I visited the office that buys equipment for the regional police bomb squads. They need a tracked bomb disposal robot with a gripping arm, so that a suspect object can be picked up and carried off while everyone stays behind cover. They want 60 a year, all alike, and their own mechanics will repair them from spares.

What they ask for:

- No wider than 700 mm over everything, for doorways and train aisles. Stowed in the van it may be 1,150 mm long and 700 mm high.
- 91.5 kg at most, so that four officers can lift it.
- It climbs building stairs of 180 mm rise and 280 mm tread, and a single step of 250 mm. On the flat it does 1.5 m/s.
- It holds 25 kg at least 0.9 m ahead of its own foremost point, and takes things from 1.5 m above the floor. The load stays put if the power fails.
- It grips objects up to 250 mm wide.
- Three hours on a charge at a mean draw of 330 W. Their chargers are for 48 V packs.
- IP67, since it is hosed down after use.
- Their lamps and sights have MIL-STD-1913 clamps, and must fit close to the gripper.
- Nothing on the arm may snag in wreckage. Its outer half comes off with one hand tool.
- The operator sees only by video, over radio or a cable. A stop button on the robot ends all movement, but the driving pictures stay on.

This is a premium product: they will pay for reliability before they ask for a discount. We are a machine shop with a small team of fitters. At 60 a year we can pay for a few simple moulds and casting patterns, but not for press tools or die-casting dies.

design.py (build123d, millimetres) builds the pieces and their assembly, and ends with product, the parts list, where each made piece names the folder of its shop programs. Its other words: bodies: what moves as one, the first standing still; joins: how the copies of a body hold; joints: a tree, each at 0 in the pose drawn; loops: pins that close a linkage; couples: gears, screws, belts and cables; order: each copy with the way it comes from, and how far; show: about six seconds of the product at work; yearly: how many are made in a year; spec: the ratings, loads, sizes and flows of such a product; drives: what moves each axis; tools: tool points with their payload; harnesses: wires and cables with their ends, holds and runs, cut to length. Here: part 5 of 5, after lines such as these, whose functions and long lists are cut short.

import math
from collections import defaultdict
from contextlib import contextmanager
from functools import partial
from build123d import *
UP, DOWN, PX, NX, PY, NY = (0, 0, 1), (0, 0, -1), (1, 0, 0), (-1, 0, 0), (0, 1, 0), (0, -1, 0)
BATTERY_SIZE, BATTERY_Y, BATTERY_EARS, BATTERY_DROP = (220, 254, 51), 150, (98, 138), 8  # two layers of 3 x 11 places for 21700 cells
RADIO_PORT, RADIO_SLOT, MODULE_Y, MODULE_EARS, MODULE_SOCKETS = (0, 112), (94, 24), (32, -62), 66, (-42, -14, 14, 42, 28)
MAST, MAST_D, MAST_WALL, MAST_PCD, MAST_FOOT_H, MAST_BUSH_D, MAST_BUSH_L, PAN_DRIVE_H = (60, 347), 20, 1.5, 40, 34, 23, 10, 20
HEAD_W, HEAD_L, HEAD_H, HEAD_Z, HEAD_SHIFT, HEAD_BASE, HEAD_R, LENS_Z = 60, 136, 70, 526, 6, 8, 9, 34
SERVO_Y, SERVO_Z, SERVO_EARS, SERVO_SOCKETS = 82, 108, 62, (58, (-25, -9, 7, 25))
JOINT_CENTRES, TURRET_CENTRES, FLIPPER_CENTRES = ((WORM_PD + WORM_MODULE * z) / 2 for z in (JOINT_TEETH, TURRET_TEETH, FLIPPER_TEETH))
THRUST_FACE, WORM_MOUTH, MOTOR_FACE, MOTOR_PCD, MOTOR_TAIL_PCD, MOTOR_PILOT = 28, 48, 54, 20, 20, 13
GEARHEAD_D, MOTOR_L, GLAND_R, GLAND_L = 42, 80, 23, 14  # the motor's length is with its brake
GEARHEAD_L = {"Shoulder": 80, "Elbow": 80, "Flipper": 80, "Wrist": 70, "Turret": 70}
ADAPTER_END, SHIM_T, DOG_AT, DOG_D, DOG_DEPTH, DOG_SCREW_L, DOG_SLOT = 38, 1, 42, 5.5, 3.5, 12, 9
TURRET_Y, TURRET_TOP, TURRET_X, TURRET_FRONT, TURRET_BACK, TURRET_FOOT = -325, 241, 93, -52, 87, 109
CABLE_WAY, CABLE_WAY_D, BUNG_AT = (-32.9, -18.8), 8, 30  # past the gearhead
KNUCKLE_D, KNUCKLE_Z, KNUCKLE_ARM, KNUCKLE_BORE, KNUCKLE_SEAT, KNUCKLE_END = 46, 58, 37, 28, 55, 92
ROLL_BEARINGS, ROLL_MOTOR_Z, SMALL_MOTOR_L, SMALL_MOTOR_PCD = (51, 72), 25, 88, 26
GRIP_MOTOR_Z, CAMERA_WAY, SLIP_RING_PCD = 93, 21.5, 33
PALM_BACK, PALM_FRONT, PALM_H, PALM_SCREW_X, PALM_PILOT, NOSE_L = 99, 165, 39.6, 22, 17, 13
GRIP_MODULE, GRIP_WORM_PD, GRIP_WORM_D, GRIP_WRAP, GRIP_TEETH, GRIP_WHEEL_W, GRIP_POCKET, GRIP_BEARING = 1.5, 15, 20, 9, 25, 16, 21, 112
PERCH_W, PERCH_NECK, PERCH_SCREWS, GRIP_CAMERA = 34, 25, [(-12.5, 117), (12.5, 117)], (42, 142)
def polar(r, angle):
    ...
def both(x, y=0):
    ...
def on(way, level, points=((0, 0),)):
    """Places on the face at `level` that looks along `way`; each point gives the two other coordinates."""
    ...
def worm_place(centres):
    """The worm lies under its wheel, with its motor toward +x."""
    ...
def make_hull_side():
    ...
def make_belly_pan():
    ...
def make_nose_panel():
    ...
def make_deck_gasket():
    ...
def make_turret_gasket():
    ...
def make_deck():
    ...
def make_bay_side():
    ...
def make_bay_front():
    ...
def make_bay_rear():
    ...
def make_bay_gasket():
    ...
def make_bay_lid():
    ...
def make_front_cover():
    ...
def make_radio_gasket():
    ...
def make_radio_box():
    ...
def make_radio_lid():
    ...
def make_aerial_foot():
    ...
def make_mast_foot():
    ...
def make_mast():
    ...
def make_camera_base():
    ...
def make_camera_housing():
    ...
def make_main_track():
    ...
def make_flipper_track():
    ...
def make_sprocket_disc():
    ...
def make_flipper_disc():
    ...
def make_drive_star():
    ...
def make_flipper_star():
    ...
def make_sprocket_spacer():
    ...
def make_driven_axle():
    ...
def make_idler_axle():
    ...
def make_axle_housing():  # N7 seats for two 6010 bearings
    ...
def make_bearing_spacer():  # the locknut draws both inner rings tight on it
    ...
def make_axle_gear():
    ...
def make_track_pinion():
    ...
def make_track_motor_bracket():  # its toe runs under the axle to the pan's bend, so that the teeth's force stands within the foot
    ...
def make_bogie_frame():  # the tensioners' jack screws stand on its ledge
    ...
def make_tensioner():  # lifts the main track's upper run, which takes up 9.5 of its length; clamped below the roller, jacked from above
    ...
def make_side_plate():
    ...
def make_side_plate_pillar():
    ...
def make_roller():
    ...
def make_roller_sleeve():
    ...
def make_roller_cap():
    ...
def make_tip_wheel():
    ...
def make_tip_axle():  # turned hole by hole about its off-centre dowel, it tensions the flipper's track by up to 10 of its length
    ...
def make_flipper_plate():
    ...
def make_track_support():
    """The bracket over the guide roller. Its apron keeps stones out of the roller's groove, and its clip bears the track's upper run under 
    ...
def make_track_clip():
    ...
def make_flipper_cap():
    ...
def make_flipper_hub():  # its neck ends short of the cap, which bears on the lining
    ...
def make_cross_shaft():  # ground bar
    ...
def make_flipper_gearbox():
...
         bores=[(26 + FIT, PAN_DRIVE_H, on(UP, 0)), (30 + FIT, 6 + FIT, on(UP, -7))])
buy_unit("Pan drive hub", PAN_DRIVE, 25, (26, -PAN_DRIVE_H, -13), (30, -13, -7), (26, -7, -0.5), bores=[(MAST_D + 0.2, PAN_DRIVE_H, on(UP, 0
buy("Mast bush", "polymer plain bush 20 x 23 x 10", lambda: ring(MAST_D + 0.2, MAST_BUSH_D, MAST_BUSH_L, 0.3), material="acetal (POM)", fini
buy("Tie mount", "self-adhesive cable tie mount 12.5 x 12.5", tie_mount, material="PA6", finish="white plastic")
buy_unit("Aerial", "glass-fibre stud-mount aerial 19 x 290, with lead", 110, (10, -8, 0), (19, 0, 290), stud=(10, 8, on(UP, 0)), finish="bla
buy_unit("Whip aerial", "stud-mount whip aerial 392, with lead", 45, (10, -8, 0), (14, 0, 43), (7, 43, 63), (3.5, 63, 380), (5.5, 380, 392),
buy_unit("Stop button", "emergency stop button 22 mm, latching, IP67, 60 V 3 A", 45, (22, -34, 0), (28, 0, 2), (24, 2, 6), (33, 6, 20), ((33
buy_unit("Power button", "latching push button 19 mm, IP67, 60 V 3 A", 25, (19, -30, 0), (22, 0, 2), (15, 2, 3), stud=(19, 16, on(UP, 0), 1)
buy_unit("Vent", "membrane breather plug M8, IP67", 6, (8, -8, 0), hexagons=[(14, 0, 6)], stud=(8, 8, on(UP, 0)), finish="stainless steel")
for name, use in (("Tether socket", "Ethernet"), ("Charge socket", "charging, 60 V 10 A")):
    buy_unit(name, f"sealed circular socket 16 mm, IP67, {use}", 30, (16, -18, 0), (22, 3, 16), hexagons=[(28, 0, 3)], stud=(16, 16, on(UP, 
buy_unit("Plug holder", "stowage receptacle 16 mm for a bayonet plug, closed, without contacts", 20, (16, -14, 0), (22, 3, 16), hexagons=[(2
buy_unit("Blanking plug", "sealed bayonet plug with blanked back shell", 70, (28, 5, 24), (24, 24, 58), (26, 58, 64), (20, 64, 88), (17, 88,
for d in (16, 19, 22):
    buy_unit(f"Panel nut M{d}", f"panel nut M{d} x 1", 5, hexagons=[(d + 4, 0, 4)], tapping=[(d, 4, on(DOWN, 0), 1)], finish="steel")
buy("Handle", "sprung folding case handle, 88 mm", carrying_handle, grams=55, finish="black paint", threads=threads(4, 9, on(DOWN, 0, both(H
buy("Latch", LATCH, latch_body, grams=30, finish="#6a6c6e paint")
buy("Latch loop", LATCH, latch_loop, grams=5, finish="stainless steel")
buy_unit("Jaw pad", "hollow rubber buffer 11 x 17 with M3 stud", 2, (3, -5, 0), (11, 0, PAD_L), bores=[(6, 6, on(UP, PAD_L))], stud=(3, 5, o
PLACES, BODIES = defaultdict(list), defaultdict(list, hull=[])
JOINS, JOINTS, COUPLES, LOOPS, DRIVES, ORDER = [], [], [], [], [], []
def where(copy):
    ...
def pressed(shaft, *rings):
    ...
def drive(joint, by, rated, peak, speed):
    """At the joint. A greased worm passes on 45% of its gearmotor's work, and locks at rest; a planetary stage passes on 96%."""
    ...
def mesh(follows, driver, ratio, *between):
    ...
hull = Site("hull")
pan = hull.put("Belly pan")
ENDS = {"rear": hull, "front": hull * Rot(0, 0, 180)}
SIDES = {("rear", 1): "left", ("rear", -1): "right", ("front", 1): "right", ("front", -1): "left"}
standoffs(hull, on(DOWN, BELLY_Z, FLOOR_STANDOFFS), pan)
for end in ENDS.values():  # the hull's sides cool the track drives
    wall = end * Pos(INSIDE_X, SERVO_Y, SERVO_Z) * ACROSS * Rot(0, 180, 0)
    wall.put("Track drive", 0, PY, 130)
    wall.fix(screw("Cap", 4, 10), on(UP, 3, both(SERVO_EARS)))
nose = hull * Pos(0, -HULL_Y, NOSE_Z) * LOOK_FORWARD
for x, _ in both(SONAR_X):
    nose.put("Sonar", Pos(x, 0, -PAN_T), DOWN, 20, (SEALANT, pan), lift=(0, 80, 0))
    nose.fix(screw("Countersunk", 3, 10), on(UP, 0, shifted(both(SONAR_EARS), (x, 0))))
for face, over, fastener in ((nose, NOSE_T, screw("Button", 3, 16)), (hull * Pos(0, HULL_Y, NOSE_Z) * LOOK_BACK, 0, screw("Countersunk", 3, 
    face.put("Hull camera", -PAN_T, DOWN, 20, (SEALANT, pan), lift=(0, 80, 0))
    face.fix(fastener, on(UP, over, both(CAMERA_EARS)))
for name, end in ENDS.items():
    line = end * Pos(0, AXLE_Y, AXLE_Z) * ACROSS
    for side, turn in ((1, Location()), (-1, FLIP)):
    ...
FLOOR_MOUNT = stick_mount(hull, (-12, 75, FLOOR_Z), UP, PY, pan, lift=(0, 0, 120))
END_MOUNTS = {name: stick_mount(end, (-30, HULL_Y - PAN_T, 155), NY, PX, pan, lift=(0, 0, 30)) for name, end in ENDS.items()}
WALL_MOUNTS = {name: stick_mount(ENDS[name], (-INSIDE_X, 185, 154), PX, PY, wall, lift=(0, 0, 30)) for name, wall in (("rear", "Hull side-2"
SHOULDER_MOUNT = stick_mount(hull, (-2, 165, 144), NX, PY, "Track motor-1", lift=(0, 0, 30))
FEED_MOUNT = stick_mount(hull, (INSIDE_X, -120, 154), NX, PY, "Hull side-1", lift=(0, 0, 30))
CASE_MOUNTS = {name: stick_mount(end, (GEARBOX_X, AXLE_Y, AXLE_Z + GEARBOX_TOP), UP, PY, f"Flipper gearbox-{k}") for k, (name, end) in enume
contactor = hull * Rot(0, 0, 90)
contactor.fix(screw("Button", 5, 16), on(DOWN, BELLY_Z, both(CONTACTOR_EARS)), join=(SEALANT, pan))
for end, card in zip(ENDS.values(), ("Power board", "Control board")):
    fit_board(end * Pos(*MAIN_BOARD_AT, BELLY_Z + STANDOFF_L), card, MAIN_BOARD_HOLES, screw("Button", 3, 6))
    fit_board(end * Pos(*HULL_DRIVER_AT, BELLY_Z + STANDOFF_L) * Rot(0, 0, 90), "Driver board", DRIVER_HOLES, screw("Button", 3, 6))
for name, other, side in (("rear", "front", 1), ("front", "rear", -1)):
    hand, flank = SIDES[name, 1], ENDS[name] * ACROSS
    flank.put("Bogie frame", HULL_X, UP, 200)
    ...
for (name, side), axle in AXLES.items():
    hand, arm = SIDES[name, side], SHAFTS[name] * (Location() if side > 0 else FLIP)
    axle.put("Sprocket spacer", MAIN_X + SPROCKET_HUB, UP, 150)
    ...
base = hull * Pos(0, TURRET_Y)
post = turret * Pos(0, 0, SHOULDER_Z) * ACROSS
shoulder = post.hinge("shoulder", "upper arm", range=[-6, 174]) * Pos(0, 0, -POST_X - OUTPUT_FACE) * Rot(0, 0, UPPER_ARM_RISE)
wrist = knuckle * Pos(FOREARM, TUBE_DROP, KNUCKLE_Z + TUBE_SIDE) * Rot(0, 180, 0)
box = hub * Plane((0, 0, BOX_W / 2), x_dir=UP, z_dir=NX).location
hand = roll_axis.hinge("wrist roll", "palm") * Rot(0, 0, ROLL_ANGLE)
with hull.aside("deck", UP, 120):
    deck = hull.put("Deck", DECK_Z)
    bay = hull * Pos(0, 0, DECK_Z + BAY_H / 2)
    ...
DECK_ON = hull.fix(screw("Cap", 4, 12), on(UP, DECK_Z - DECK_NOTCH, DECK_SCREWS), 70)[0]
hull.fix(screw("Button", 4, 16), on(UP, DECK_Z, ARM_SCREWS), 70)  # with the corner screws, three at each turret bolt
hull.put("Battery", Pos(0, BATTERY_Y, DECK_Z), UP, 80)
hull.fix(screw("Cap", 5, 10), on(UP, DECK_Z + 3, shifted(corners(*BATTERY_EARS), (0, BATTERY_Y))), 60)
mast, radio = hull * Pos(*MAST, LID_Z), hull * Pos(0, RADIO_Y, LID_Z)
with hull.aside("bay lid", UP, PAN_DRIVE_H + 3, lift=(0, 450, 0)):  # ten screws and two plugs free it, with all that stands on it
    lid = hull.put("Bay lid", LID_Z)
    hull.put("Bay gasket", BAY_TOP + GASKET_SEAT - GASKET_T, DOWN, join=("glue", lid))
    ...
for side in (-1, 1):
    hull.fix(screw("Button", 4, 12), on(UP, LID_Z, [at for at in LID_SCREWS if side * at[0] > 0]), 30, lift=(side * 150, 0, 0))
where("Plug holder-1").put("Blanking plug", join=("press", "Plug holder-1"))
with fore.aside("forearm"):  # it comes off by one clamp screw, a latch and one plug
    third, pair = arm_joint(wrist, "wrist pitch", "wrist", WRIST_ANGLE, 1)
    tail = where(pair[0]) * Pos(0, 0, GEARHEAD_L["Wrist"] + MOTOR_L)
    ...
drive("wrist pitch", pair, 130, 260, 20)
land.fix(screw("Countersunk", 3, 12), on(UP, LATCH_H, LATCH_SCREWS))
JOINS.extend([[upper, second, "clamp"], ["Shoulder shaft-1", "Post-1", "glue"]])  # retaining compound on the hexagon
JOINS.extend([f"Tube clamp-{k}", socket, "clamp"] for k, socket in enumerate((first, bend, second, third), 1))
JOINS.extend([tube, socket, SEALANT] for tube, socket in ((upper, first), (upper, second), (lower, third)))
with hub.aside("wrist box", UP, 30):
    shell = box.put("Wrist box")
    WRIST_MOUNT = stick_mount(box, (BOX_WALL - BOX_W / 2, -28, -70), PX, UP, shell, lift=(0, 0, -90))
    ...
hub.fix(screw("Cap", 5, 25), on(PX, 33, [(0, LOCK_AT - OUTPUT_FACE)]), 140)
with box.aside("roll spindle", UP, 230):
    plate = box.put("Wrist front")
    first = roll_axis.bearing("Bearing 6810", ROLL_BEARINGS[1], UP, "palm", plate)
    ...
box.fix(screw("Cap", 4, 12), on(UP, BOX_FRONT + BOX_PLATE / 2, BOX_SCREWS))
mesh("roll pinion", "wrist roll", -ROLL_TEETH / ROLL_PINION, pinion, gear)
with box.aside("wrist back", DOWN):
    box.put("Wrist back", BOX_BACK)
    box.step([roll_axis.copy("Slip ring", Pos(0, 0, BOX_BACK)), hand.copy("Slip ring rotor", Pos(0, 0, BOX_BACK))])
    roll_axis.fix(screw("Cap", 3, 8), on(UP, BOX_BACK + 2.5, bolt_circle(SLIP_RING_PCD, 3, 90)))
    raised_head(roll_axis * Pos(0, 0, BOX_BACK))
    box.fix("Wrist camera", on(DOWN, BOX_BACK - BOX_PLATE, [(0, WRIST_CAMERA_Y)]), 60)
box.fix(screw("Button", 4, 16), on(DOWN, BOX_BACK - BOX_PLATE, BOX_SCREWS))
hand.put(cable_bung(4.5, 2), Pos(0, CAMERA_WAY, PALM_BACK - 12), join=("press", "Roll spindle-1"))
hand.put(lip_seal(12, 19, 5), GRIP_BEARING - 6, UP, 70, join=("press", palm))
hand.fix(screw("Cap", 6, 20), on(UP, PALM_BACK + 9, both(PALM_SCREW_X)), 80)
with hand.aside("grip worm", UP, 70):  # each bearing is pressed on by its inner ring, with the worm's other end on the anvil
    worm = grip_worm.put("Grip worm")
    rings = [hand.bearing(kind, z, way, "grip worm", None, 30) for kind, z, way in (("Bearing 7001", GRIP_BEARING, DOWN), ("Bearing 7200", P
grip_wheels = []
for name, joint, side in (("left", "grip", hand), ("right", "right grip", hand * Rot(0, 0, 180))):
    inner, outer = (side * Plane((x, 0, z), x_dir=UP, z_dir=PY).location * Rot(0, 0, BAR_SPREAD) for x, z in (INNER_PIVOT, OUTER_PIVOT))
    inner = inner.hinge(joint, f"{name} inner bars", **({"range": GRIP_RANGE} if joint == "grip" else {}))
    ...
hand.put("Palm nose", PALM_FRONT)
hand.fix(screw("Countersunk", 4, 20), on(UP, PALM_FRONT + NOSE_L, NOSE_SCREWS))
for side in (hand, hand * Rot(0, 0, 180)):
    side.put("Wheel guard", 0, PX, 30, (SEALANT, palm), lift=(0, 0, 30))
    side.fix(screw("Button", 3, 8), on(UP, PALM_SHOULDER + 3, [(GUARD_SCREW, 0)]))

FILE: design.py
with hand.aside("grip camera", PY):
    hand.put("Camera perch")
    hand.put("Grip camera", Pos(0, *GRIP_CAMERA))
    hand.fix(screw("Button", 3, 8), on(DOWN, GRIP_CAMERA[1] - 4, both(6, GRIP_CAMERA[0] + 8)))
hand.fix(screw("Countersunk", 3, 8), on(PY, PALM_H / 2 + 4, PERCH_SCREWS))
pressed(worm, *rings)
drive("grip", grip_motor, 114, 155, 8)  # closed at its peak, each jaw presses with 600 N, and the worm keeps it so
mesh("grip worm", "grip", -GRIP_TEETH, worm, grip_wheels[0])
mesh("right grip", "grip worm", -1 / GRIP_TEETH, grip_wheels[1], worm)


# ---------------------------------------------------------------- Wiring

def motor_pins(channel):
    return f"{channel}_HALL1 {channel}_HALL2 {channel}_HALL3 +5V GND VBRAKE {channel}_BRAKE {channel}U {channel}V {channel}W".split()


def port_pins(channel):
    return ENCODER_PINS + [f"{channel}_VIDEO_P", f"{channel}_VIDEO_N"]


def camera_pins(view):
    return ["VSENSOR", "GND", f"{view}_P", f"{view}_N"]


def sonar_pins(number):
    return ["VSENSOR", "GND", f"ECHO{number}"]


def hull_bus_pins(rail):
    return f"{rail} {rail} CANH - GND GND CANL -".split()


BUS_PINS = "+48V +48V CANH VIDEO_P GND GND CANL VIDEO_N".split()
ENCODER_PINS = "VPORT GND RS485A RS485B".split()
ONWARD_PINS = ENCODER_PINS + motor_pins("B") + BUS_PINS
ARM_PINS = BUS_PINS + camera_pins("POST")
LINK_PINS = "+48V +48V VFRONT VFRONT VREAR VREAR +12V".split() + 5 * ["GND"]
PANEL_PINS = "KEY_IN +12V CHARGE KEY_OUT COIL GND".split()
CAN_PINS = "CANH CANL GND".split()
ENABLE_PINS = "COIL GND".split()
RADIO_PINS = "VRADIO TX VIDEO_P NOSE_P TAIL_P POST_P GND RX VIDEO_N NOSE_N TAIL_N POST_N".split()
HARNESSES = []
FREE_LENGTHS = {  # between the ends and holds of each harness, run by run
    "Battery": [148], "Contactor": [68, 96], "Contactor coil": [35], "Control supply": [270], "Front bus": [120], "Rear bus": [195, 150],
    "Left track supply": [250], "Left track CAN": [65, 270], "Left track motor": [130], "Left track feedback": [100], "Rear flipper motor": [70], "Rear flipper encoder": [155],
    "Right track supply": [140], "Right track CAN": [220, 55], "Right track motor": [130], "Right track feedback": [100], "Front flipper motor": [70], "Front flipper encoder": [155],
    "Nose": [170, 150, 90, 115, 45, 55], "Tail camera": [345, 150, 90, 45], "Turret": [90, 135, 130, 55, 60, 90], "Turret feed": [200, 180],
    "Rear panel": [180, 110, 110, 95, 180, 95], "Charge lead": [175], "Bay feed": [190, 110, 110, 85], "Radio feed": [325],
    "Zoom camera": [130, 545], "Mast pan": [130, 145], "Tether": [105], "Radio link": [115], "Right aerial": [160], "Rear aerial": [140], "Whip aerial": [150],
    "Shoulder": [147, 54, 125, 65, 65, 395, 130, 130, 130, 196, 65, 190], "Shoulder feed": [210, 60], "Elbow": [158, 54, 120, 65, 65, 65, 105], "Forearm": [180],
    "Wrist": [195, 54, 170, 60, 65, 95, 120], "Wrist motor": [38], "Roll": [85, 110, 165], "Wrist camera": [160], "Slip ring": [22, 34, 70], "Hand": [115, 65, 40], "Grip camera": [115, 56],
}


def ptfe(gauge, amps, colours):
    """Fine-stranded."""
    return [(f"AWG{gauge} PTFE flex {colour}", amps) for colour in colours.split()]


SIGNAL_WIRES = ptfe(28, 0.6, "red black") + ptfe(28, 0.1, "white green yellow blue")
FINE_WIRES = ptfe(30, 0.2, "red black white green yellow blue")
MOTOR_WIRES, HAND_WIRES = (ptfe(28, 0.1, "white green grey red black orange violet") + ptfe(*size, "brown yellow blue") for size in ((20, 4.8), (26, 1.3)))
ETHERNET_WIRES = ptfe(26, 1, "red black") + SIGNAL_WIRES[2:]
BUS_WIRES = ptfe(20, 5, "red red") + SIGNAL_WIRES[2::2] + ptfe(20, 5, "black black") + SIGNAL_WIRES[3::2]
POWER, CONTROL = "Power board-1", "Control board-1"


def pair_of(size, amps):
    return [(f"{size} silicone black", amps), (f"{size} silicone red", amps)]


def header(card, ref, **more):
    return {"board": card if isinstance(card, str) else f"Driver board-{card}", "ref": ref, **more}


def outlet(copy, at, out, by="lead", row=None, **more):
    """Where wires leave a bought unit, in its own coordinates."""
    site = where(copy)
    return {"on": copy, "by": by, "at": site.point(*at), "out": site.way(out), **({"row": site.way(row)} if row else {}), **more}


def inline(site, at, out, by, row, other, **more):
    """One half of a plug pair that hangs in its harnesses."""
    return {"by": by, "at": site.point(*at), "out": site.way(out), "row": site.way(row), "body": site.body, "mates": other, **more}


def mate(half, other):
    return half | {"out": [-v for v in half["out"]], "mates": other}


def tie(mount):
    return {"tie": mount, "at": where(mount).point(0, 0, 7.5), "along": where(mount).way(PX)}


def bung(size, number=1):
    copy = f"Cable bung {size}-{number}"
    return {"by": copy, "at": where(copy).point(0, 0, 4), "along": where(copy).way(UP), "after": copy}


def wires(a, b, nets, sizes, first=1, there=1):
    return [[net, f"{a}.{first + k}", f"{b}.{there + k}", *size] for k, (net, size) in enumerate(zip(nets, sizes)) if net != "-"]


def via(site, *points):
    return [site.point(*p) for p in points]


def harness(name, after, ends, holds, runs, leads, covers=None):
    lengths, laid = iter(FREE_LENGTHS[name]), []
    for run, cover in zip(runs, covers if isinstance(covers, list) else len(runs) * [covers]):
        way = [part for item in run[:-1] for part in ([item, next(lengths)] if isinstance(item, str) else [item])] + run[-1:]
        laid.append({"via": way, "cover": cover} if cover else way)
    HARNESSES.append({"name": name, "after": after, "ends": ends, "holds": holds, "runs": laid, "wires": leads})


def link(name, after, a, b, nets, sizes, way=(), cover=None, **holds):
    harness(name, after, {"a": a, "b": b}, holds, [["a", *way, "b"]], wires("a", "b", nets, sizes), cover)


def motor_lead(copy):
    return outlet(copy, (0, 9, motor_tail(copy)), UP, row=PX)


def motor_tail(copy):
    return SMALL_MOTOR_L if "Hand" in copy else GEARHEAD_L[copy.split()[0]] + MOTOR_L


def head_lead(number):
    return outlet(f"Read head-{number}", (-12, 23, 2), NX, "solder", PY, pitch=1.5, after=f"Read head-{number}")


# Supply rails
#   VBAT    48 V 40 A, from the battery and its 40 A fuse to the power board and the contactor, on 10 mm2.
#   VMOTOR  VBAT behind the contactor; a diode returns braking current past it, and a suppressor clamps it. Five blade fuses: 20 A for each track drive, on AWG12,
#           and 10 A for each bus, on two AWG20 a pole: VFRONT, VREAR, and +48V for the arm from the elbow on.
#           The controller keeps each bus under 10 A; the drives give their peak torques at up to half speed.
#   +12V    3.5 A, made on the power board behind the power button: control board, and through the stop button the contactor's coil and the track drives' enable inputs.
#   VRADIO  12 V behind a 2.5 A fuse on the control board: radio, video encoder, zoom camera and the mast's pan drive, on AWG26 at least.
#   VSENSOR 5 V behind a 1.5 A fuse on the control board: sonars, hull and shoulder cameras. Each driver board makes its own, and fuses its ports (VPORT) and brakes (VBRAKE).
#   CHARGE  54.6 V 4 A, from the socket behind the radio box through a 5 A fuse to VBAT.
# Motors, each with its brake in the same lead (the tracks' in the feedback lead), and their encoders
#   Left and right track      Track drive-1 and -2      "... track motor" and "... track feedback"
#   Rear flippers, shoulder   Driver board-1, A and B   "Rear flipper motor", "Rear flipper encoder"; "Shoulder feed" and "Shoulder"
#   Front flippers, turret    Driver board-2, A and B   "Front flipper motor", "Front flipper encoder"; "Turret feed" and "Turret"
#   Wrist pitch, elbow        Driver board-3, A and B   "Wrist motor", its encoder in "Wrist"; "Forearm" and "Elbow"
#   Grip, wrist roll          Driver board-4, A and B   "Slip ring" and "Hand"; "Roll". The grip's worm locks, so the control board keeps its Hall count through a stop.
#   Mast pan                  its own driver            "Mast pan", from the video encoder's RS-485 port
# The stop button ("Rear panel") opens the contactor: tracks, flippers and arm lose their supply and the brakes close, while radio, control and all cameras but the two at the wrist stay on.
# It also takes the enable from both track drives ("... track CAN"), which downhill would run on their own braking current.
# Sonars and cameras: "Nose", "Tail camera", "Shoulder", "Wrist camera", "Grip camera" and "Zoom camera"; Driver board-4 switches one of its two onto the bus's pair.
# Plugs part the deck with the arm (three, under the battery), the bay lid (two, behind the battery), the elbow (one, in the upper arm) and the forearm (one, in the knuckle).
OPEN_HULL, WRIST_WIRED = "Driver board-2", "Wrist gasket-2"
link("Battery", "Battery-1", header(POWER, "J1", after=OPEN_HULL), outlet("Battery-1", (0, -BATTERY_SIZE[1] / 2 - 12, 22), NX, "SB50", UP),
     ["GND", "VBAT"], pair_of("10 mm2", 40), via(hull, (-60, 9, 125), (-58, 11, 168)))  # well clear of the edge of the deck's opening
harness("Contactor", OPEN_HULL, {"board": header(POWER, "J2"), **{name: outlet("Contactor-1", (0, y, 54), (*polar(1, angle), 0), "ring M5", UP) for name, y, angle in (("in", 10, 45), ("out", -10, 20))}},
        {}, [["board", [-34, 27, 92], "in"], ["board", [-32, 42, 85], [-20, 42, 106], "out"]],
        [["VBAT", "board.1", "in.1", "10 mm2 silicone red", 40], ["VMOTOR", "board.2", "out.1", "10 mm2 silicone orange", 40]])
link("Contactor coil", OPEN_HULL, header(POWER, "J7"), outlet("Contactor-1", (0, 19, 38), PY, row=PX), ["COIL", "GND"], pair_of("AWG22", 0.3)[::-1])
link("Control supply", OPEN_HULL, header(POWER, "J5"), header(CONTROL, "J1"), LINK_PINS,
     ptfe(18, 5, "red red orange orange brown brown") + ptfe(18, 3.5, "yellow") + ptfe(18, 6.7, 5 * "black "),
     via(hull, (-90, 68, 125), (-40, 32, 152), (0, 5, 152), (22, -25, 140), (32, -38, 110)), "braid")
link("Front bus", OPEN_HULL, header(CONTROL, "J2", keyed="by length"), header(2, "J1"), [net.replace("VFRONT", "VFRONT>+48V") for net in hull_bus_pins("VFRONT")], BUS_WIRES,
     via(hull, (54, -76, 100), (80, -92, 100), (91, -108, 72)), "twisted")
link("Rear bus", OPEN_HULL, header(CONTROL, "J3", keyed="by length"), header(1, "J1"), [net.replace("VREAR", "VREAR>+48V") for net in hull_bus_pins("VREAR")], BUS_WIRES,
     via(hull, (16, -58, 96), (24, -22, 92), (32, 4, 84), (26, 30, 68), (0, 48, 62)) + ["floor"] + via(hull, (-14, 104, 84), (-45, 118, 104), (-80, 102, 92), (-91, 110, 70)), "twisted",
     floor=tie(FLOOR_MOUNT))
for k, (name, end) in enumerate(ENDS.items(), 1):
    track, servo, motor = f"{SIDES[name, 1].title()} track", f"Track drive-{k}", f"Track motor-{k}"
    power, can, feedback, phases = (outlet(servo, (SERVO_SOCKETS[0], y, 16), PX, by, UP) for y, by in zip(SERVO_SOCKETS[1], ("XT60", "JST PH 5", "JST PH 6", "MR60")))
    link(f"{track} supply", OPEN_HULL, header(POWER, f"J{2 + k}", keyed="by length"), power, ["GND", f"V{SIDES[name, 1].upper()}"], pair_of("AWG12", 20),
         via(hull, (-42, 70, 112), (-12, 46, 132), (20, 28, 128), (55, 15, 104), (90, -14, 88)) if k == 1 else via(hull, (-85, 62, 118), (-112, 32, 100)))
    can_way = via(hull, (104, -4, 92)) if k == 1 else via(hull, (30, -54, 92), (10, -28, 78), (-45, -22, 78), (-90, -2, 92))
    stop_way = via(hull, (-88, -8, 92), (-45, -26, 88), (10, -28, 90), (60, -20, 100), (100, -6, 100)) if k == 1 else via(hull, (-106, 2, 90))
    harness(f"{track} CAN", OPEN_HULL, {"a": header(CONTROL, f"J{3 + k}", keyed="by length"), "stop": header(POWER, f"J{7 + k}"), "b": can}, {}, [["a", *can_way, "b"], ["stop", *stop_way, "b"]],
            wires("a", "b", CAN_PINS, SIGNAL_WIRES[2:4] + SIGNAL_WIRES[1:2]) + wires("stop", "b", ENABLE_PINS, ptfe(24, 0.1, "violet black"), there=4), "twisted")
    link(f"{track} motor", OPEN_HULL, phases, outlet(motor, (-178, 22, -28), NX, row=UP), "UVW", [(f"AWG14 silicone {colour}", 16) for colour in ("brown", "yellow", "blue")], via(end, (85, -22, 136)))
    link(f"{track} feedback", OPEN_HULL, feedback, outlet(motor, (-178, 4, -18), NX, row=UP), "+5V GND A B BRAKE+ BRAKE-".split(), SIGNAL_WIRES, via(end, (88, -2, 117)), "twisted")
    link(f"{name.title()} flipper motor", OPEN_HULL, header(k, "J3"), outlet(f"Flipper motor-{k}", (0, GLAND_R, motor_tail("Flipper") - GLAND_L / 2), PY, row=UP),
         motor_pins("A"), MOTOR_WIRES, via(end, (-108, 104, 68)))
    link(f"{name.title()} flipper encoder", OPEN_HULL, header(k, "J4"), outlet(f"Shaft encoder-{k}", (22, 0, 8.5), PX, row=PY), ENCODER_PINS, SIGNAL_WIRES, via(end, (-86, 175, 100), (-80, 240, 115)), "twisted")
harness("Nose", OPEN_HULL, {"board": header(CONTROL, "J6"), "right": outlet("Sonar-1", (20, 14, -7), PY, row=PX), "left": outlet("Sonar-2", (-28, 14, -7), PY, row=PX),
                            "camera": outlet("Hull camera-1", (0, 14, -15), PY, row=PX)}, {"wall": tie(WALL_MOUNTS["front"]), "case": tie(CASE_MOUNTS["front"]), "nose": tie(END_MOUNTS["front"])},
        [["board", *via(hull, (106, -105, 135)), "wall", "case", *via(hull, (54, -352, 158)), "nose", *via(hull, (-50, -367, 155)), "right"],
         ["nose", "camera"], ["nose", "left"]],
        wires("board", "right", sonar_pins(1), SIGNAL_WIRES) + wires("board", "left", sonar_pins(2), SIGNAL_WIRES, 4) + wires("board", "camera", camera_pins("NOSE"), SIGNAL_WIRES, 7), "twisted")
link("Tail camera", OPEN_HULL, header(CONTROL, "J7", keyed="by length"), outlet("Hull camera-2", (0, 14, -15), PY, row=PX), camera_pins("TAIL"), SIGNAL_WIRES,
     via(hull, (52, 5, 130), (0, 36, 158), (-100, 130, 154)) + ["wall", "case"] + via(hull, (-54, 352, 158)) + ["tail"], "twisted",
     wall=tie(WALL_MOUNTS["rear"]), case=tie(CASE_MOUNTS["rear"]), tail=tie(END_MOUNTS["rear"]))
JOINT_PINS, JOINT_WIRES = ONWARD_PINS[:14], SIGNAL_WIRES[:4] + MOTOR_WIRES
plug = inline(hull, (92, -20, 140), NY, "Micro-Fit 2x7", UP, "Turret feed.b", after=DECK_ON)
harness("Turret", "@turret drive", {"plug": plug, "head": head_lead(1), "motor": motor_lead("Turret motor-1")}, {**dict(zip(("front", "middle", "rear"), map(tie, DECK_MOUNTS[3:]))), "bung": bung(20)},
        [["head", *via(hull, (-18, -315, 182), (-3, -320, 173), (-7, -313, 159)), "front", *via(hull, (4, -254, 158), (45, -238, 156)), "middle", "rear", "plug"], ["motor", "bung", *via(hull, (57, -96, 148), (66, -108, 144), (74, -100, 154)), "rear"]],
        wires("plug", "head", ENCODER_PINS, SIGNAL_WIRES) + wires("plug", "motor", motor_pins("B"), MOTOR_WIRES, 5), "twisted")
link("Turret feed", OPEN_HULL, header(2, "J2"), mate(plug, "Turret.plug"), JOINT_PINS, JOINT_WIRES,
     via(hull, (104, -256, 85), (112, -225, 125), (122, -160, 140)) + ["wall"] + via(hull, (120, -60, 150), (112, 5, 148), (98, 12, 142)), "twisted", wall=tie(FEED_MOUNT))

# Bay and radio box
BAY_TIES = ["front", "middle", "rear"]
RIGHT_TIES, LEFT_TIES = ({name: tie(mount) | {"after": DECK_ON} for name, mount in zip(BAY_TIES, mounts)} for mounts in (BAY_MOUNTS[:3], BAY_MOUNTS[3:]))
charge = inline(hull, (-62, 322, 202), NX, "XT30", PY, "Charge lead.a", after="@bay lid")
harness("Rear panel", "Battery-1", {"board": header(POWER, "J6", after=OPEN_HULL), "stop": outlet("Stop button-1", (0, 0, -34), DOWN, "solder", PX, pitch=8),
                                    "key": outlet("Power button-1", (0, 0, -30), DOWN, "solder", PX, pitch=8), "charge": charge},
        RIGHT_TIES,
        [["board", *via(hull, (-80, 6, 130), (-74, 7, 168), (-92, 6, 196)), *BAY_TIES, *via(hull, (-100, 310, 192)), "stop"],
         ["rear", *via(hull, (-90, 305, 182), (-20, 320, 184)), "key"], ["rear", *via(hull, (-105, 305, 204)), "charge"]],
        [[net, f"board.{k + 1}", f"{('key', 'stop', 'charge')[k % 3]}.{k // 3 + 1}", f"AWG20 PTFE {colour}", (1, 0.3, 4)[k % 3]]
         for k, (net, colour) in enumerate(zip(PANEL_PINS, ("orange", "yellow", "red", "brown", "violet", "black")))], ["braid", "twisted", "twisted"])  # sleeved where it passes the deck's edge
link("Charge lead", "Video encoder-1", mate(charge, "Rear panel.charge"), outlet("Charge socket-1", (0, 0, -18), DOWN, "solder", PX, pitch=5), ["CHARGE", "GND"], ptfe(20, 4, "red black"),
     via(hull, (-25, 322, 202), (-22, 296, 200), (-38, 285, 220), (-38, 272, 244), (-56, 268, 254)), "twisted")
feed, zoom, tether, uplink, aim = (outlet("Video encoder-1", (x, 0, 28), UP, by, PY) for x, by in zip(MODULE_SOCKETS, ("Micro-Fit 2x6", "JST GH 6", "JST GH 4", "JST PH 6", "JST PH 4")))
RADIO_WIRES = [wire for pole in ("red", "black") for wire in ptfe(22, 1.9, pole) + ptfe(28, 0.1, "white green yellow blue grey")]
plug = inline(hull, (62, 298, 186), PX, "Micro-Fit 2x6", PY, "Radio feed.a", after="@bay lid")
link("Bay feed", "Battery-1", header(CONTROL, "J9", after=OPEN_HULL), plug, RADIO_PINS, RADIO_WIRES,
     via(hull, (74, -14, 125), (66, 2, 160), (72, 6, 182), (95, 8, 196)) + BAY_TIES + via(hull, (108, 290, 190)), "braid", **LEFT_TIES)
link("Radio feed", "Video encoder-1", mate(plug, "Bay feed.b"), feed, RADIO_PINS, RADIO_WIRES, via(hull, (0, 296, 192), (-24, 284, 225), (-40, 240, 278), (-42, 140, 282)), "braid")
link("Zoom camera", "@zoom camera", zoom, outlet("Zoom camera-1", (0, -HEAD_SHIFT, 4), DOWN, row=PX), "+12V GND TD+ TD- RD+ RD-".split(), ETHERNET_WIRES,
     via(hull, (-14, 135, 280)) + ["radio"] + via(hull, (10, 262, 262), (26, 288, 230), (46, 312, 196), (58, 334, 182), (*MAST, 200), (*MAST, 400)), "twisted", radio=tie(MAST_MOUNTS[0]))
link("Mast pan", "Video encoder-1", aim, outlet("Pan drive-1", (-12, -25.5, -10), NY, row=PX), "+12V GND RS485A RS485B".split(), ETHERNET_WIRES,
     via(hull, (26, 140, 280)) + ["radio"] + via(hull, (28, 262, 258), (36, 282, 232), (42, 296, 210)), "twisted", radio=tie(MAST_MOUNTS[1]))
link("Tether", "Video encoder-1", tether, outlet("Tether socket-1", (0, 0, -18), DOWN, "solder", PX, pitch=3), "TD+ TD- RD+ RD-".split(), SIGNAL_WIRES[2:], via(hull, (25, 98, 274), (65, 72, 262)), "twisted")
link("Radio link", "Video encoder-1", uplink, outlet("Radio-1", (MODULE_SOCKETS[3], 0, 28), UP, "JST PH 6", PY), "+12V GND TD+ TD- RD+ RD-".split(), ETHERNET_WIRES, via(hull, (42, 158, 274)), "twisted")
for name, aerial, x, way in (("Right aerial", "Aerial-1", -14, [(-100, 284, 200), (-30, 282, 202)]), ("Rear aerial", "Aerial-2", 0, [(-38, 338, 200), (-5, 298, 206)]),
                             ("Whip aerial", "Whip aerial-1", 14, [(96, 281, 202), (30, 280, 206)])):
    harness(name, aerial, {"a": outlet(aerial, (0, 0, -8), DOWN), "b": outlet("Radio-1", (x, 36, 14), PY, "SMA", keyed="by length", fitted_in_place=True)}, {}, [["a", *via(hull, *way, (x, 280, 226)), "b"]], [])
    HARNESSES[-1]["cables"] = [{"kind": "coax RG178", "d": 1.8, "from": "a", "to": "b"}]


# Arm. Through the hollow shafts the wires lie loose, as single fine-stranded cores, and only the CAN, RS-485 and video pairs are twisted. Each joint's bungs are closed
# with the joint in the middle of its range, so a core twists by 90 to 170 degrees each way over 80 to 120 mm: at most 1800 degrees a metre, of the 2500 that the thickest bears.
# The bung in the cable way also keeps the grease in the drum.
def drum_run(site):
    """From a joint's hollow shaft to its cable way. It is laid in the empty drum, and threaded through the shaft as that goes in."""
    return via(site, (0, 0, 54), (1, 1, -18), (-5, -7, -30), (-13, -19, -29)), via(site, (-10, -29, -22), (6, *CABLE_WAY))


def drum_hold(site):
    return {"at": drum_run(site)[0][-1], "along": site.way((-0.3, -1, 0.2))}


def head_run(site):
    """The encoder's wires stay behind the wheel, and join the others on the drum's floor."""
    return ["head", *via(site, (-24, 14, -17), (-29, -4, -17), (-24, -10, -26)), "drum"]


def past_motor(site, use):
    return site.point(MOTOR_FACE + GEARHEAD_L[use] + 12, *CABLE_WAY)


def coil(site, start, end, radius, turns, first):
    """A service loop about the site's z."""
    count = round(4 * turns)
    return via(site, *((*polar(radius, first + 90 * k), start + (end - start) * k / count) for k in range(count + 1)))

def upper_joint(number, use, source):
    """Shoulder or elbow: its encoder and motor, and the bus that goes on past the motor into the upper arm."""
    site, motor = where(f"Joint housing-{number}"), f"{use} motor-1"
    shaft, room = drum_run(site)
    ends = {"head": head_lead(number + 1), "motor": outlet(motor, (0, GLAND_R - 2.5, motor_tail(motor) - GLAND_L), DOWN, row=PX, after=motor)}
    holds = {"drum": drum_hold(site), "way": bung(CABLE_WAY_D, number), "tail": {"at": past_motor(site, use), "along": site.way(PX)}}
    runs = [["outside", *shaft[:-1], "drum", *room, "way", "tail", "motor"], head_run(site)]
    return ends, holds, runs, wires(source, "head", ENCODER_PINS, FINE_WIRES) + wires(source, "motor", motor_pins("B"), ARM_MOTOR_WIRES, 5)


ARM_MOTOR_WIRES = ptfe(30, 0.1, "white green grey red black orange violet") + MOTOR_WIRES[7:]
tube = shoulder * TUBE_AXIS
middle = inline(tube, (0, 0, 286), DOWN, "Micro-Fit 2x4", PY, "Elbow.bus", fitted_in_place=True, after="@elbow joint")
plug = inline(hull, (-17, 105, 151), NY, "Micro-Fit 2x7", PX, "Shoulder feed.b", fitted_in_place=True, after=DECK_ON)
ends, holds, runs, leads = upper_joint(1, "Shoulder", "feed")
harness("Shoulder", "Read head-2",
        ends | {"source": header(CONTROL, "J8", fitted_in_place=True, after=DECK_ON), "feed": plug, "bus": middle,
                "camera": outlet("Shoulder camera-1", (0, 0, 0), DOWN, "JST GH 4", PX, fitted_in_place=True, after="Shoulder camera-1")},
        holds | {name: tie(mount) | {"after": "@upper arm"} for name, mount in zip(("front", "middle", "rear"), DECK_MOUNTS)} | {"outside": bung(14) | {"after": "@upper arm"}},
        runs + [["tail", tube.point(12, -16, 225), *coil(tube, 244, 266, 18, 2.25, 0), "bus"],  # drawn straight, the coil brings its plug out of the tube's far end
                ["source", *via(hull, (46, -8, 120), (45, -32, 154)), "rear", "middle", *via(hull, (20, -238, 150), (-4, -258, 148)), "front",
                 *via(hull, (-20, -309, 154), (-4, -323, 157), (0, TURRET_Y, 174), (0, TURRET_Y, 250)), "outside", *via(post, (0, -3, 14)), "camera"], ["feed", *via(hull, (-12, 55, 153), (12, 8, 157), (38, -36, 157)), "rear"]],
        leads + wires("source", "bus", BUS_PINS, BUS_WIRES) + wires("source", "camera", camera_pins("POST"), SIGNAL_WIRES, 9), [None, None, "twisted", None, "twisted"])
link("Shoulder feed", OPEN_HULL, header(1, "J2"), mate(plug, "Shoulder.feed"), JOINT_PINS, JOINT_WIRES,
     via(hull, (-104, 256, 85), (-98, 232, 122), (-45, 215, 140), (-12, 192, 144)) + ["motor"], "twisted", motor=tie(SHOULDER_MOUNT))
ends, holds, runs, leads = upper_joint(2, "Elbow", "next")
plug = inline(fore, (0, 0, KNUCKLE_END + 17), DOWN, "Micro-Fit 2x11", PX, "Forearm.a", fitted_in_place=True, after="@forearm")
harness("Elbow", "Read head-3", ends | {"next": plug, "bus": mate(middle, "Shoulder.bus")}, holds | {"outside": bung(KNUCKLE_BORE)},
        runs + [["outside", "next"], ["tail", tube.point(12, 16, 322), "bus"]], leads + wires("next", "bus", BUS_PINS, BUS_WIRES, 15))
harness("Forearm", "Driver board-3", {"a": mate(plug, "Elbow.next"), "b": header(3, "J2")}, {},  # its loop lets the plug out of the tube's end
        [["a", *coil(fore, 138, 168, 15, 1.25, 0), "b"]], wires("a", "b", ONWARD_PINS, JOINT_WIRES + BUS_WIRES))
shaft, room = drum_run(wrist)
harness("Wrist", "Read head-4",
        {"head": head_lead(4), "next": header(4, "J1", fitted_in_place=True, after="@wrist box"), **{ref: header(3, ref, fitted_in_place=True, after="Driver board-3") for ref in ("J1", "J4")}},
        {"drum": drum_hold(wrist), "way": bung(CABLE_WAY_D, 3), "tail": {"at": wrist.point(MOTOR_FACE + motor_tail("Wrist") - 10, *CABLE_WAY), "along": wrist.way(PX)},
         "outside": tie(WRIST_MOUNT) | {"after": "@wrist box"}},
        [["outside", *shaft[:-1], "drum", *room, "way", "tail", "J1"], head_run(wrist), ["tail", "J4"],
         ["outside", *via(box, (-20, -46, -112), (15, -48, -126)), "next"]], wires("J4", "head", ENCODER_PINS, FINE_WIRES) + wires("J1", "next", BUS_PINS, BUS_WIRES))
link("Wrist motor", "Driver board-3", header(3, "J3"), motor_lead("Wrist motor-1"), motor_pins("A"), MOTOR_WIRES)
harness("Roll", WRIST_WIRED, {"board": header(4, "J2"), "motor": outlet("Hand motor-1", (0, 9, SMALL_MOTOR_L), UP, "JST PH 10", PX, after="@roll spindle"), "head": head_lead(5)},
        {"fork": {"at": box.point(28, -6, -30), "along": box.way(DOWN)}},
        [["board", *via(box, (32, -20, 20), (29, -6, 5)), "fork", *via(box, (20, -16, -70), (6, -34, -90)), "motor"], ["fork", *via(box, (32, 30, -70), (10, 53, -105), (-24, 46, -120)), "head"]],
        wires("board", "head", ENCODER_PINS, SIGNAL_WIRES) + wires("board", "motor", motor_pins("B"), HAND_WIRES, 5), "twisted")
link("Wrist camera", WRIST_WIRED, header(4, "J5"), outlet("Wrist camera-1", (0, 0, -16), DOWN, row=PX), port_pins("B"), SIGNAL_WIRES, via(box, (16, -54, -48), (2, -54, -95)), "twisted")
HAND_LEADS = wires("ring", "motor", motor_pins("A"), HAND_WIRES) + wires("ring", "camera", port_pins("A"), FINE_WIRES, 11)
harness("Slip ring", WRIST_WIRED, {"ring": outlet("Slip ring-1", (0, -11, 7), NY, row=PX), "motor": header(4, "J3"), "camera": header(4, "J4")},
        {"fork": {"at": box.point(8, -14, -126), "along": box.way((1, -1, 0.5))}}, [["ring", "fork", "motor"], ["fork", *via(box, (14, -36, -100)), "camera"]], HAND_LEADS, "twisted")
plug = inline(hand, (0, 16, -22), DOWN, "PicoBlade 6", PX, "Grip camera.a", fitted_in_place=True)
harness("Hand", "Slip ring arm-1", {"ring": outlet("Slip ring rotor-1", (0, 0, 18), UP, row=PX), "camera": plug,
                                    "motor": outlet("Hand motor-2", (0, 9, SMALL_MOTOR_L), UP, "JST PH 10", PX, fitted_in_place=True)},
        {"arm": {"tie": "Slip ring arm-1", "at": hand.point(0, -3.5, -55), "along": hand.way(UP)}},
        [["ring", *via(hand, (0, 0, -112), (14, 4, -104), (0, 16, -92), (-14, 4, -80), (0, -2, -68)), "arm", "motor"], ["arm", "camera"]], HAND_LEADS, "twisted")
link("Grip camera", "Slip ring arm-1", mate(plug, "Hand.camera"), outlet("Grip camera-1", (0, -8, 0), DOWN, row=PX),  # potted into the camera, and jacketed
     port_pins("A"), FINE_WIRES, via(hand, (0, 20, -5), (0, CAMERA_WAY, 36)) + ["bung"] + via(hand, (0, CAMERA_WAY + 0.5, PALM_BACK), (0, 30, 115)), "shrink", bung=bung(4))

# ---------------------------------------------------------------- Made pieces: material and finish

AL, AL_HARD, AL_SHEET = "aluminium 6061-T6", "aluminium 7075-T6", "aluminium 5052-H32"
HULL_GREY, ARM_GREY, ORANGE, BRIGHT, BLACK = "#3b3c3e paint", "#4d4e50 paint", "#cf5420 paint", "aluminium", "#1f2021 paint"
MADE = {name: {"folder": name.lower().replace(" ", "_"), "material": material, "finish": finish} for material, finish, names in (
    (AL_SHEET, HULL_GREY, ["Belly pan", "Hull side", "Bay lid"]),
    (AL, HULL_GREY, ["Deck", "Bay side", "Bay front", "Bay rear", "Turret housing", "Front cover", "Radio box", "Radio lid"]),
    (AL, ORANGE, ["Nose panel", "Side plate"]),
    (AL, BLACK, ["Sprocket disc", "Drive star", "Bogie frame", "Tensioner", "Side plate pillar", "Mast", "Mast foot", "Aerial foot", "Rail"]),
    (AL, ARM_GREY, ["Flipper disc", "Flipper star", "Track support", "Camera neck", "Joint cover", "Catch ring", "Wrist box", "Wrist front", "Wrist back", "Camera perch", "Palm nose"]),
    (AL, BRIGHT, ["Sprocket spacer", "Bearing spacer", "Axle housing", "Track motor bracket", "Roller", "Roller cap", "Tip wheel", "Flipper plate", "Flipper cap", "Flipper gearbox",
                  "Gearbox cover", "Planet cover", "Read head block", "Roll bracket", "Camera base", "Camera housing"]),
    (AL_HARD, BRIGHT, ["Driven axle", "Idler axle", "Cross shaft", "Flipper hub", "Roller sleeve", "Tip axle",
                       "Turret ring", "Turret spindle", "Flipper carrier", "Bearing clamp", "Arm tube", "Forearm tube", "Wrist hub", "Roll spindle", "Roll gear", "Palm", "Inner bar", "Outer bar", "Jaw", "Jaw tip"]),
    (AL_HARD, ARM_GREY, ["Post", "Tube clamp"]),
    ("aluminium A356", ARM_GREY, ["Joint housing"]),  # A356-T6, heat-treated by the foundry before it is machined
    ("alloy steel 42CrMo4", ARM_GREY, ["Knuckle"]),
    ("alloy steel 42CrMo4", "blackened steel", ["Grip worm", "Grip wheel", "Axle gear", "Track pinion", "Joint shaft", "Shoulder shaft", "Joint ring", "Flipper ring"]),
    ("case-hardening steel 16MnCr5", "steel", ["Worm", "Flipper worm", "Turret worm"]),
    ("case-hardening steel 16MnCr5", "blackened steel", ["Joint sun", "Flipper sun", "Planet", "Cable tube", "Roll pinion"]),
    ("alloy steel 42CrMo4", "zinc steel", ["Grip shaft"]),
    ("stainless steel 303", "stainless steel", ["Bearing carrier", "Motor adapter"]),
    ("stainless steel 304", "stainless steel", ["Stub washer", "Gearbox shim", "Planet plate", "Track clip"]),
    ("phosphor bronze", "bronze", ["Joint wheel", "Flipper wheel", "Turret wheel", "Grip bush", "Pivot pin"]),
    ("rubber CR", "black rubber", ["Main track", "Flipper track", "Jaw tip face"]),
    ("foam", "black rubber", ["Deck gasket", "Turret gasket", "Bay gasket", "Radio gasket", "Wrist gasket"]),
    ("PA12", "dark grey plastic", ["Wheel guard"]),
    ("PA12", "white plastic", ["Board sled", "Slip ring arm"]),
    ("FR4", "green plastic", ["Driver board", "Power board", "Control board"]),
) for name in names}
MADE["Motor adapter"]["threads"] = threads(36, MOTOR_FACE - ADAPTER_END, on(UP, MOTOR_FACE), 1.5, male=True)
for name, worm_axis in (("Joint housing", worm_place(JOINT_CENTRES)), ("Flipper gearbox", worm_place(FLIPPER_CENTRES)), ("Turret housing", TURRET_WORM)):
    MADE[name]["threads"] = threads(36, 11, [worm_axis * Pos(0, 0, WORM_MOUTH)], 1.5)


def copies(name, piece):
    return [at * piece for at in PLACES[name]]

def bought(name):
    return copies(name, SHAPES[name]())


if __name__ == "__main__":
    assembly = Compound(children=[
        *copies("Belly pan", make_belly_pan()),  # Belly pan
        *copies("Hull side", make_hull_side()),  # Hull side
        *copies("Bay lid", make_bay_lid()),  # Bay lid
        *copies("Deck", make_deck()),  # Deck
        *copies("Bay side", make_bay_side()),  # Bay side
        *copies("Bay front", make_bay_front()),  # Bay front
        *copies("Bay rear", make_bay_rear()),  # Bay rear
        *copies("Turret housing", make_turret_housing()),  # Turret housing
        *copies("Front cover", make_front_cover()),  # Front cover
        *copies("Radio box", make_radio_box()),  # Radio box
        *copies("Radio lid", make_radio_lid()),  # Radio lid
        *copies("Nose panel", make_nose_panel()),  # Nose panel
        *copies("Side plate", make_side_plate()),  # Side plate
        *copies("Sprocket disc", make_sprocket_disc()),  # Sprocket disc
        *copies("Drive star", make_drive_star()),  # Drive star
        *copies("Bogie frame", make_bogie_frame()),  # Bogie frame
        *copies("Tensioner", make_tensioner()),  # Tensioner
        *copies("Side plate pillar", make_side_plate_pillar()),  # Side plate pillar
        *copies("Mast", make_mast()),  # Mast
        *copies("Mast foot", make_mast_foot()),  # Mast foot
        *copies("Aerial foot", make_aerial_foot()),  # Aerial foot
        *copies("Rail", make_rail()),  # Rail
        *copies("Flipper disc", make_flipper_disc()),  # Flipper disc
        *copies("Flipper star", make_flipper_star()),  # Flipper star
        *copies("Track support", make_track_support()),  # Track support
        *copies("Camera neck", make_camera_neck()),  # Camera neck
        *copies("Joint cover", make_joint_cover()),  # Joint cover
        *copies("Catch ring", make_catch_ring()),  # Catch ring
        *copies("Wrist box", make_wrist_box()),  # Wrist box
        *copies("Wrist front", make_wrist_front()),  # Wrist front
        *copies("Wrist back", make_wrist_back()),  # Wrist back
        *copies("Camera perch", make_camera_perch()),  # Camera perch
        *copies("Palm nose", make_palm_nose()),  # Palm nose
        *copies("Sprocket spacer", make_sprocket_spacer()),  # Sprocket spacer
        *copies("Bearing spacer", make_bearing_spacer()),  # Bearing spacer
        *copies("Axle housing", make_axle_housing()),  # Axle housing
        *copies("Track motor bracket", make_track_motor_bracket()),  # Track motor bracket
        *copies("Roller", make_roller()),  # Roller
        *copies("Roller cap", make_roller_cap()),  # Roller cap
        *copies("Tip wheel", make_tip_wheel()),  # Tip wheel
        *copies("Flipper plate", make_flipper_plate()),  # Flipper plate
        *copies("Flipper cap", make_flipper_cap()),  # Flipper cap
        *copies("Flipper gearbox", make_flipper_gearbox()),  # Flipper gearbox
        *copies("Gearbox cover", make_gearbox_cover()),  # Gearbox cover
        *copies("Planet cover", make_planet_cover()),  # Planet cover
        *copies("Read head block", make_read_head_block()),  # Read head block
        *copies("Roll bracket", make_roll_bracket()),  # Roll bracket
        *copies("Camera base", make_camera_base()),  # Camera base
        *copies("Camera housing", make_camera_housing()),  # Camera housing
        *copies("Driven axle", make_driven_axle()),  # Driven axle
        *copies("Idler axle", make_idler_axle()),  # Idler axle
        *copies("Cross shaft", make_cross_shaft()),  # Cross shaft
        *copies("Flipper hub", make_flipper_hub()),  # Flipper hub
        *copies("Roller sleeve", make_roller_sleeve()),  # Roller sleeve
        *copies("Tip axle", make_tip_axle()),  # Tip axle
        *copies("Turret ring", make_turret_ring()),  # Turret ring
        *copies("Turret spindle", make_turret_spindle()),  # Turret spindle
        *copies("Flipper carrier", make_flipper_carrier()),  # Flipper carrier
        *copies("Bearing clamp", make_bearing_clamp()),  # Bearing clamp
        *copies("Arm tube", make_arm_tube()),  # Arm tube
        *copies("Forearm tube", make_forearm_tube()),  # Forearm tube
        *copies("Wrist hub", make_wrist_hub()),  # Wrist hub
        *copies("Roll spindle", make_roll_spindle()),  # Roll spindle
        *copies("Roll gear", make_roll_gear()),  # Roll gear
        *copies("Palm", make_palm()),  # Palm
        *copies("Inner bar", make_inner_bar()),  # Inner bar
        *copies("Outer bar", make_outer_bar()),  # Outer bar
        *copies("Jaw", make_jaw()),  # Jaw
        *copies("Jaw tip", make_jaw_tip()),  # Jaw tip
        *copies("Post", make_post()),  # Post
        *copies("Tube clamp", make_tube_clamp()),  # Tube clamp
        *copies("Joint housing", make_joint_housing()),  # Joint housing
        *copies("Knuckle", make_knuckle()),  # Knuckle
        *copies("Grip worm", make_grip_worm()),  # Grip worm
        *copies("Grip wheel", make_grip_wheel()),  # Grip wheel
        *copies("Axle gear", make_axle_gear()),  # Axle gear
        *copies("Track pinion", make_track_pinion()),  # Track pinion
        *copies("Joint shaft", make_joint_shaft()),  # Joint shaft
        *copies("Shoulder shaft", make_shoulder_shaft()),  # Shoulder shaft
        *copies("Joint ring", make_joint_ring()),  # Joint ring
        *copies("Flipper ring", make_flipper_ring()),  # Flipper ring
        *copies("Worm", make_worm()),  # Worm
        *copies("Flipper worm", make_flipper_worm()),  # Flipper worm
        *copies("Turret worm", make_turret_worm()),  # Turret worm
        *copies("Joint sun", make_joint_sun()),  # Joint sun
        *copies("Flipper sun", make_flipper_sun()),  # Flipper sun
        *copies("Planet", make_planet()),  # Planet
        *copies("Cable tube", make_cable_tube()),  # Cable tube
        *copies("Roll pinion", make_roll_pinion()),  # Roll pinion
        *copies("Grip shaft", make_grip_shaft()),  # Grip shaft
        *copies("Bearing carrier", make_bearing_carrier()),  # Bearing carrier
        *copies("Motor adapter", make_motor_adapter()),  # Motor adapter
        *copies("Stub washer", make_stub_washer()),  # Stub washer
        *copies("Gearbox shim", make_gearbox_shim()),  # Gearbox shim
        *copies("Planet plate", make_planet_plate()),  # Planet plate
        *copies("Track clip", make_track_clip()),  # Track clip
        *copies("Joint wheel", make_joint_wheel()),  # Joint wheel
        *copies("Flipper wheel", make_flipper_wheel()),  # Flipper wheel
        *copies("Turret wheel", make_turret_wheel()),  # Turret wheel
        *copies("Grip bush", make_grip_bush()),  # Grip bush
        *copies("Pivot pin", make_pivot_pin()),  # Pivot pin
        *copies("Main track", make_main_track()),  # Main track
        *copies("Flipper track", make_flipper_track()),  # Flipper track
        *copies("Jaw tip face", make_jaw_tip_face()),  # Jaw tip face
        *copies("Deck gasket", make_deck_gasket()),  # Deck gasket
        *copies("Turret gasket", make_turret_gasket()),  # Turret gasket
        *copies("Bay gasket", make_bay_gasket()),  # Bay gasket
        *copies("Radio gasket", make_radio_gasket()),  # Radio gasket
        *copies("Wrist gasket", make_wrist_gasket()),  # Wrist gasket
        *copies("Wheel guard", make_wheel_guard()),  # Wheel guard
        *copies("Board sled", make_board_sled()),  # Board sled
        *copies("Slip ring arm", make_slip_ring_arm()),  # Slip ring arm
        *copies("Driver board", make_driver_board()),  # Driver board
        *copies("Power board", make_power_board()),  # Power board
        *copies("Control board", make_control_board()),  # Control board
        *bought("Aerial"),  # Aerial
        *bought("Battery"),  # Battery
        *bought("Bearing 6002 inner"),  # Bearing 6002 inner
        *bought("Bearing 6002 outer"),  # Bearing 6002 outer
        *bought("Bearing 6010 inner"),  # Bearing 6010 inner
        *bought("Bearing 6010 outer"),  # Bearing 6010 outer
        *bought("Bearing 6810 inner"),  # Bearing 6810 inner
        *bought("Bearing 6810 outer"),  # Bearing 6810 outer
        *bought("Bearing 7001 inner"),  # Bearing 7001 inner
        *bought("Bearing 7001 outer"),  # Bearing 7001 outer
        *bought("Bearing 7200 inner"),  # Bearing 7200 inner
        *bought("Bearing 7200 outer"),  # Bearing 7200 outer
        *bought("Blanking plug"),  # Blanking plug
        *bought("Button screw M3x10"),  # Button screw M3x10
        *bought("Button screw M3x16"),  # Button screw M3x16
        *bought("Button screw M3x5"),  # Button screw M3x5
        *bought("Button screw M3x6"),  # Button screw M3x6
        *bought("Button screw M3x8"),  # Button screw M3x8
        *bought("Button screw M4x10"),  # Button screw M4x10
        *bought("Button screw M4x12"),  # Button screw M4x12
        *bought("Button screw M4x16"),  # Button screw M4x16
        *bought("Button screw M4x8"),  # Button screw M4x8
        *bought("Button screw M5x10"),  # Button screw M5x10
        *bought("Button screw M5x12"),  # Button screw M5x12
        *bought("Button screw M5x16"),  # Button screw M5x16
        *bought("Button screw M6x10"),  # Button screw M6x10
        *bought("Button screw M6x12"),  # Button screw M6x12
        *bought("Button screw M6x16"),  # Button screw M6x16
        *bought("Button screw M6x20"),  # Button screw M6x20
        *bought("Button screw M8x20"),  # Button screw M8x20
        *bought("Button screw M8x80"),  # Button screw M8x80
        *bought("Cable bung 14"),  # Cable bung 14
        *bought("Cable bung 20"),  # Cable bung 20
        *bought("Cable bung 28"),  # Cable bung 28
        *bought("Cable bung 4"),  # Cable bung 4
        *bought("Cable bung 8"),  # Cable bung 8
        *bought("Camera window"),  # Camera window
        *bought("Cap screw M3x10"),  # Cap screw M3x10
        *bought("Cap screw M3x12"),  # Cap screw M3x12
        *bought("Cap screw M3x16"),  # Cap screw M3x16
        *bought("Cap screw M3x20"),  # Cap screw M3x20
        *bought("Cap screw M3x6"),  # Cap screw M3x6
        *bought("Cap screw M3x8"),  # Cap screw M3x8
        *bought("Cap screw M4x10"),  # Cap screw M4x10
        *bought("Cap screw M4x12"),  # Cap screw M4x12
        *bought("Cap screw M4x16"),  # Cap screw M4x16
        *bought("Cap screw M4x20"),  # Cap screw M4x20
        *bought("Cap screw M4x35"),  # Cap screw M4x35
        *bought("Cap screw M4x6"),  # Cap screw M4x6
        *bought("Cap screw M4x80"),  # Cap screw M4x80
        *bought("Cap screw M5x10"),  # Cap screw M5x10
        *bought("Cap screw M5x12"),  # Cap screw M5x12
        *bought("Cap screw M5x20"),  # Cap screw M5x20
        *bought("Cap screw M5x25"),  # Cap screw M5x25
        *bought("Cap screw M5x55"),  # Cap screw M5x55
        *bought("Cap screw M6x20"),  # Cap screw M6x20
        *bought("Cap screw M8x25"),  # Cap screw M8x25
        *bought("Cap screw M8x50"),  # Cap screw M8x50
        *bought("Charge socket"),  # Charge socket
        *bought("Clutch lining"),  # Clutch lining
        *bought("Contactor"),  # Contactor
        *bought("Countersunk screw M3x10"),  # Countersunk screw M3x10
        *bought("Countersunk screw M3x12"),  # Countersunk screw M3x12
        *bought("Countersunk screw M3x16"),  # Countersunk screw M3x16
        *bought("Countersunk screw M3x8"),  # Countersunk screw M3x8
        *bought("Countersunk screw M4x20"),  # Countersunk screw M4x20

        *bought("Countersunk screw M4x8"),  # Countersunk screw M4x8
        *bought("Countersunk screw M5x16"),  # Countersunk screw M5x16
        *bought("Countersunk screw M6x20"),  # Countersunk screw M6x20
        *bought("Cover bush"),  # Cover bush
        *bought("Disc springs"),  # Disc springs
        *bought("Dog screw"),  # Dog screw
        *bought("Dowel 4x10"),  # Dowel 4x10
        *bought("Dowel 4x6"),  # Dowel 4x6
        *bought("Dowel 6x12"),  # Dowel 6x12
        *bought("Dowel 6x8"),  # Dowel 6x8
        *bought("Elbow motor"),  # Elbow motor
        *bought("Elbow motor shaft"),  # Elbow motor shaft
        *bought("Encoder ring"),  # Encoder ring
        *bought("End washer M6"),  # End washer M6
        *bought("End washer M8"),  # End washer M8
        *bought("Flanged bush"),  # Flanged bush
        *bought("Flipper cords"),  # Flipper cords
        *bought("Flipper motor"),  # Flipper motor
        *bought("Flipper motor shaft"),  # Flipper motor shaft
        *bought("Grip camera"),  # Grip camera
        *bought("Grommet"),  # Grommet
        *bought("Hand motor"),  # Hand motor
        *bought("Hand motor shaft"),  # Hand motor shaft
        *bought("Handle"),  # Handle
        *bought("Hollow sun bush"),  # Hollow sun bush
        *bought("Hull camera"),  # Hull camera
        *bought("Jaw pad"),  # Jaw pad
        *bought("Joint bearing inner"),  # Joint bearing inner
        *bought("Joint bearing outer"),  # Joint bearing outer
        *bought("Key"),  # Key
        *bought("Latch"),  # Latch
        *bought("Latch loop"),  # Latch loop
        *bought("Lip seal 12"),  # Lip seal 12
        *bought("Lip seal 30"),  # Lip seal 30
        *bought("Lip seal 55"),  # Lip seal 55
        *bought("Lip seal 58"),  # Lip seal 58
        *bought("Lip seal 65"),  # Lip seal 65
        *bought("Locknut"),  # Locknut
        *bought("Long key"),  # Long key
        *bought("Main cords"),  # Main cords
        *bought("Mast bush"),  # Mast bush
        *bought("Needle bearing"),  # Needle bearing
        *bought("Nut M5"),  # Nut M5
        *bought("Nut M8"),  # Nut M8
        *bought("O-ring 19.5"),  # O-ring 19.5
        *bought("O-ring 86"),  # O-ring 86
        *bought("Pan drive"),  # Pan drive
        *bought("Pan drive hub"),  # Pan drive hub
        *bought("Panel nut M16"),  # Panel nut M16
        *bought("Panel nut M19"),  # Panel nut M19
        *bought("Panel nut M22"),  # Panel nut M22
        *bought("Planet bush"),  # Planet bush
        *bought("Planet pin"),  # Planet pin
        *bought("Plug holder"),  # Plug holder
        *bought("Power button"),  # Power button
        *bought("Quad ring"),  # Quad ring
        *bought("Radio"),  # Radio
        *bought("Read head"),  # Read head
        *bought("Set screw M5x5"),  # Set screw M5x5
        *bought("Set screw M5x6"),  # Set screw M5x6
        *bought("Shaft bush"),  # Shaft bush
        *bought("Shaft encoder"),  # Shaft encoder
        *bought("Shaft encoder rotor"),  # Shaft encoder rotor
        *bought("Shim"),  # Shim
        *bought("Shoulder camera"),  # Shoulder camera
        *bought("Shoulder motor"),  # Shoulder motor
        *bought("Shoulder motor shaft"),  # Shoulder motor shaft
        *bought("Slip ring"),  # Slip ring
        *bought("Slip ring rotor"),  # Slip ring rotor
        *bought("Sonar"),  # Sonar
        *bought("Standoff"),  # Standoff
        *bought("Stop button"),  # Stop button
        *bought("Sun bush"),  # Sun bush
        *bought("Tail bush"),  # Tail bush
        *bought("Tapping screw"),  # Tapping screw
        *bought("Tether socket"),  # Tether socket
        *bought("Thrust washer"),  # Thrust washer
        *bought("Tie mount"),  # Tie mount
        *bought("Track drive"),  # Track drive
        *bought("Track motor"),  # Track motor
        *bought("Track motor shaft"),  # Track motor shaft
        *bought("Tube seal"),  # Tube seal
        *bought("Turret bearing inner"),  # Turret bearing inner
        *bought("Turret bearing outer"),  # Turret bearing outer
        *bought("Turret motor"),  # Turret motor
        *bought("Turret motor shaft"),  # Turret motor shaft
        *bought("Vent"),  # Vent
        *bought("Video encoder"),  # Video encoder
        *bought("Washer M6"),  # Washer M6
        *bought("Whip aerial"),  # Whip aerial
        *bought("Worm bearing inner"),  # Worm bearing inner
        *bought("Worm bearing outer"),  # Worm bearing outer
        *bought("Wrist camera"),  # Wrist camera
        *bought("Wrist motor"),  # Wrist motor
        *bought("Wrist motor shaft"),  # Wrist motor shaft
        *bought("Zoom camera"),  # Zoom camera
    ])

product = {
    "name": "Tracked bomb disposal robot",
    "yearly": 60,
    "pieces": {**MADE, **BOUGHT},
    "bodies": BODIES,
    "joins": JOINS,
    "joints": JOINTS,
    "couples": COUPLES,
    "loops": LOOPS,
    "drives": DRIVES,
    "tools": [{"on": "Palm-1", "at": hand.point(0, 0, 310), "payload_kg": 25}],  # rated; close in, with the gripper hanging down, it lifts 55
    "harnesses": HARNESSES,
    "order": ORDER,
    "spec": {"grams": 91500, "volts": 48, "ip": 67, "run_hours": 3, "watts": 330, "size": [700, None, None]},
    "show": [
        {"move": {"front flippers": 60, "rear flippers": 60, "left track": 180, "right track": 180}, "seconds": 1.2},
        {"move": {"shoulder": 110, "elbow": 60, "wrist pitch": -5, "grip": 30}, "seconds": 1.8},
        {"move": {"grip": -40}, "seconds": 0.7},
        {"move": {"shoulder": 60, "elbow": 60, "wrist pitch": 0, "turret": 50, "wrist roll": 180, "mast pan": 50}, "seconds": 1.5},
        {"move": {"front flippers": 0, "rear flippers": 0, "left track": 0, "right track": 0}, "seconds": 1},
    ],
}
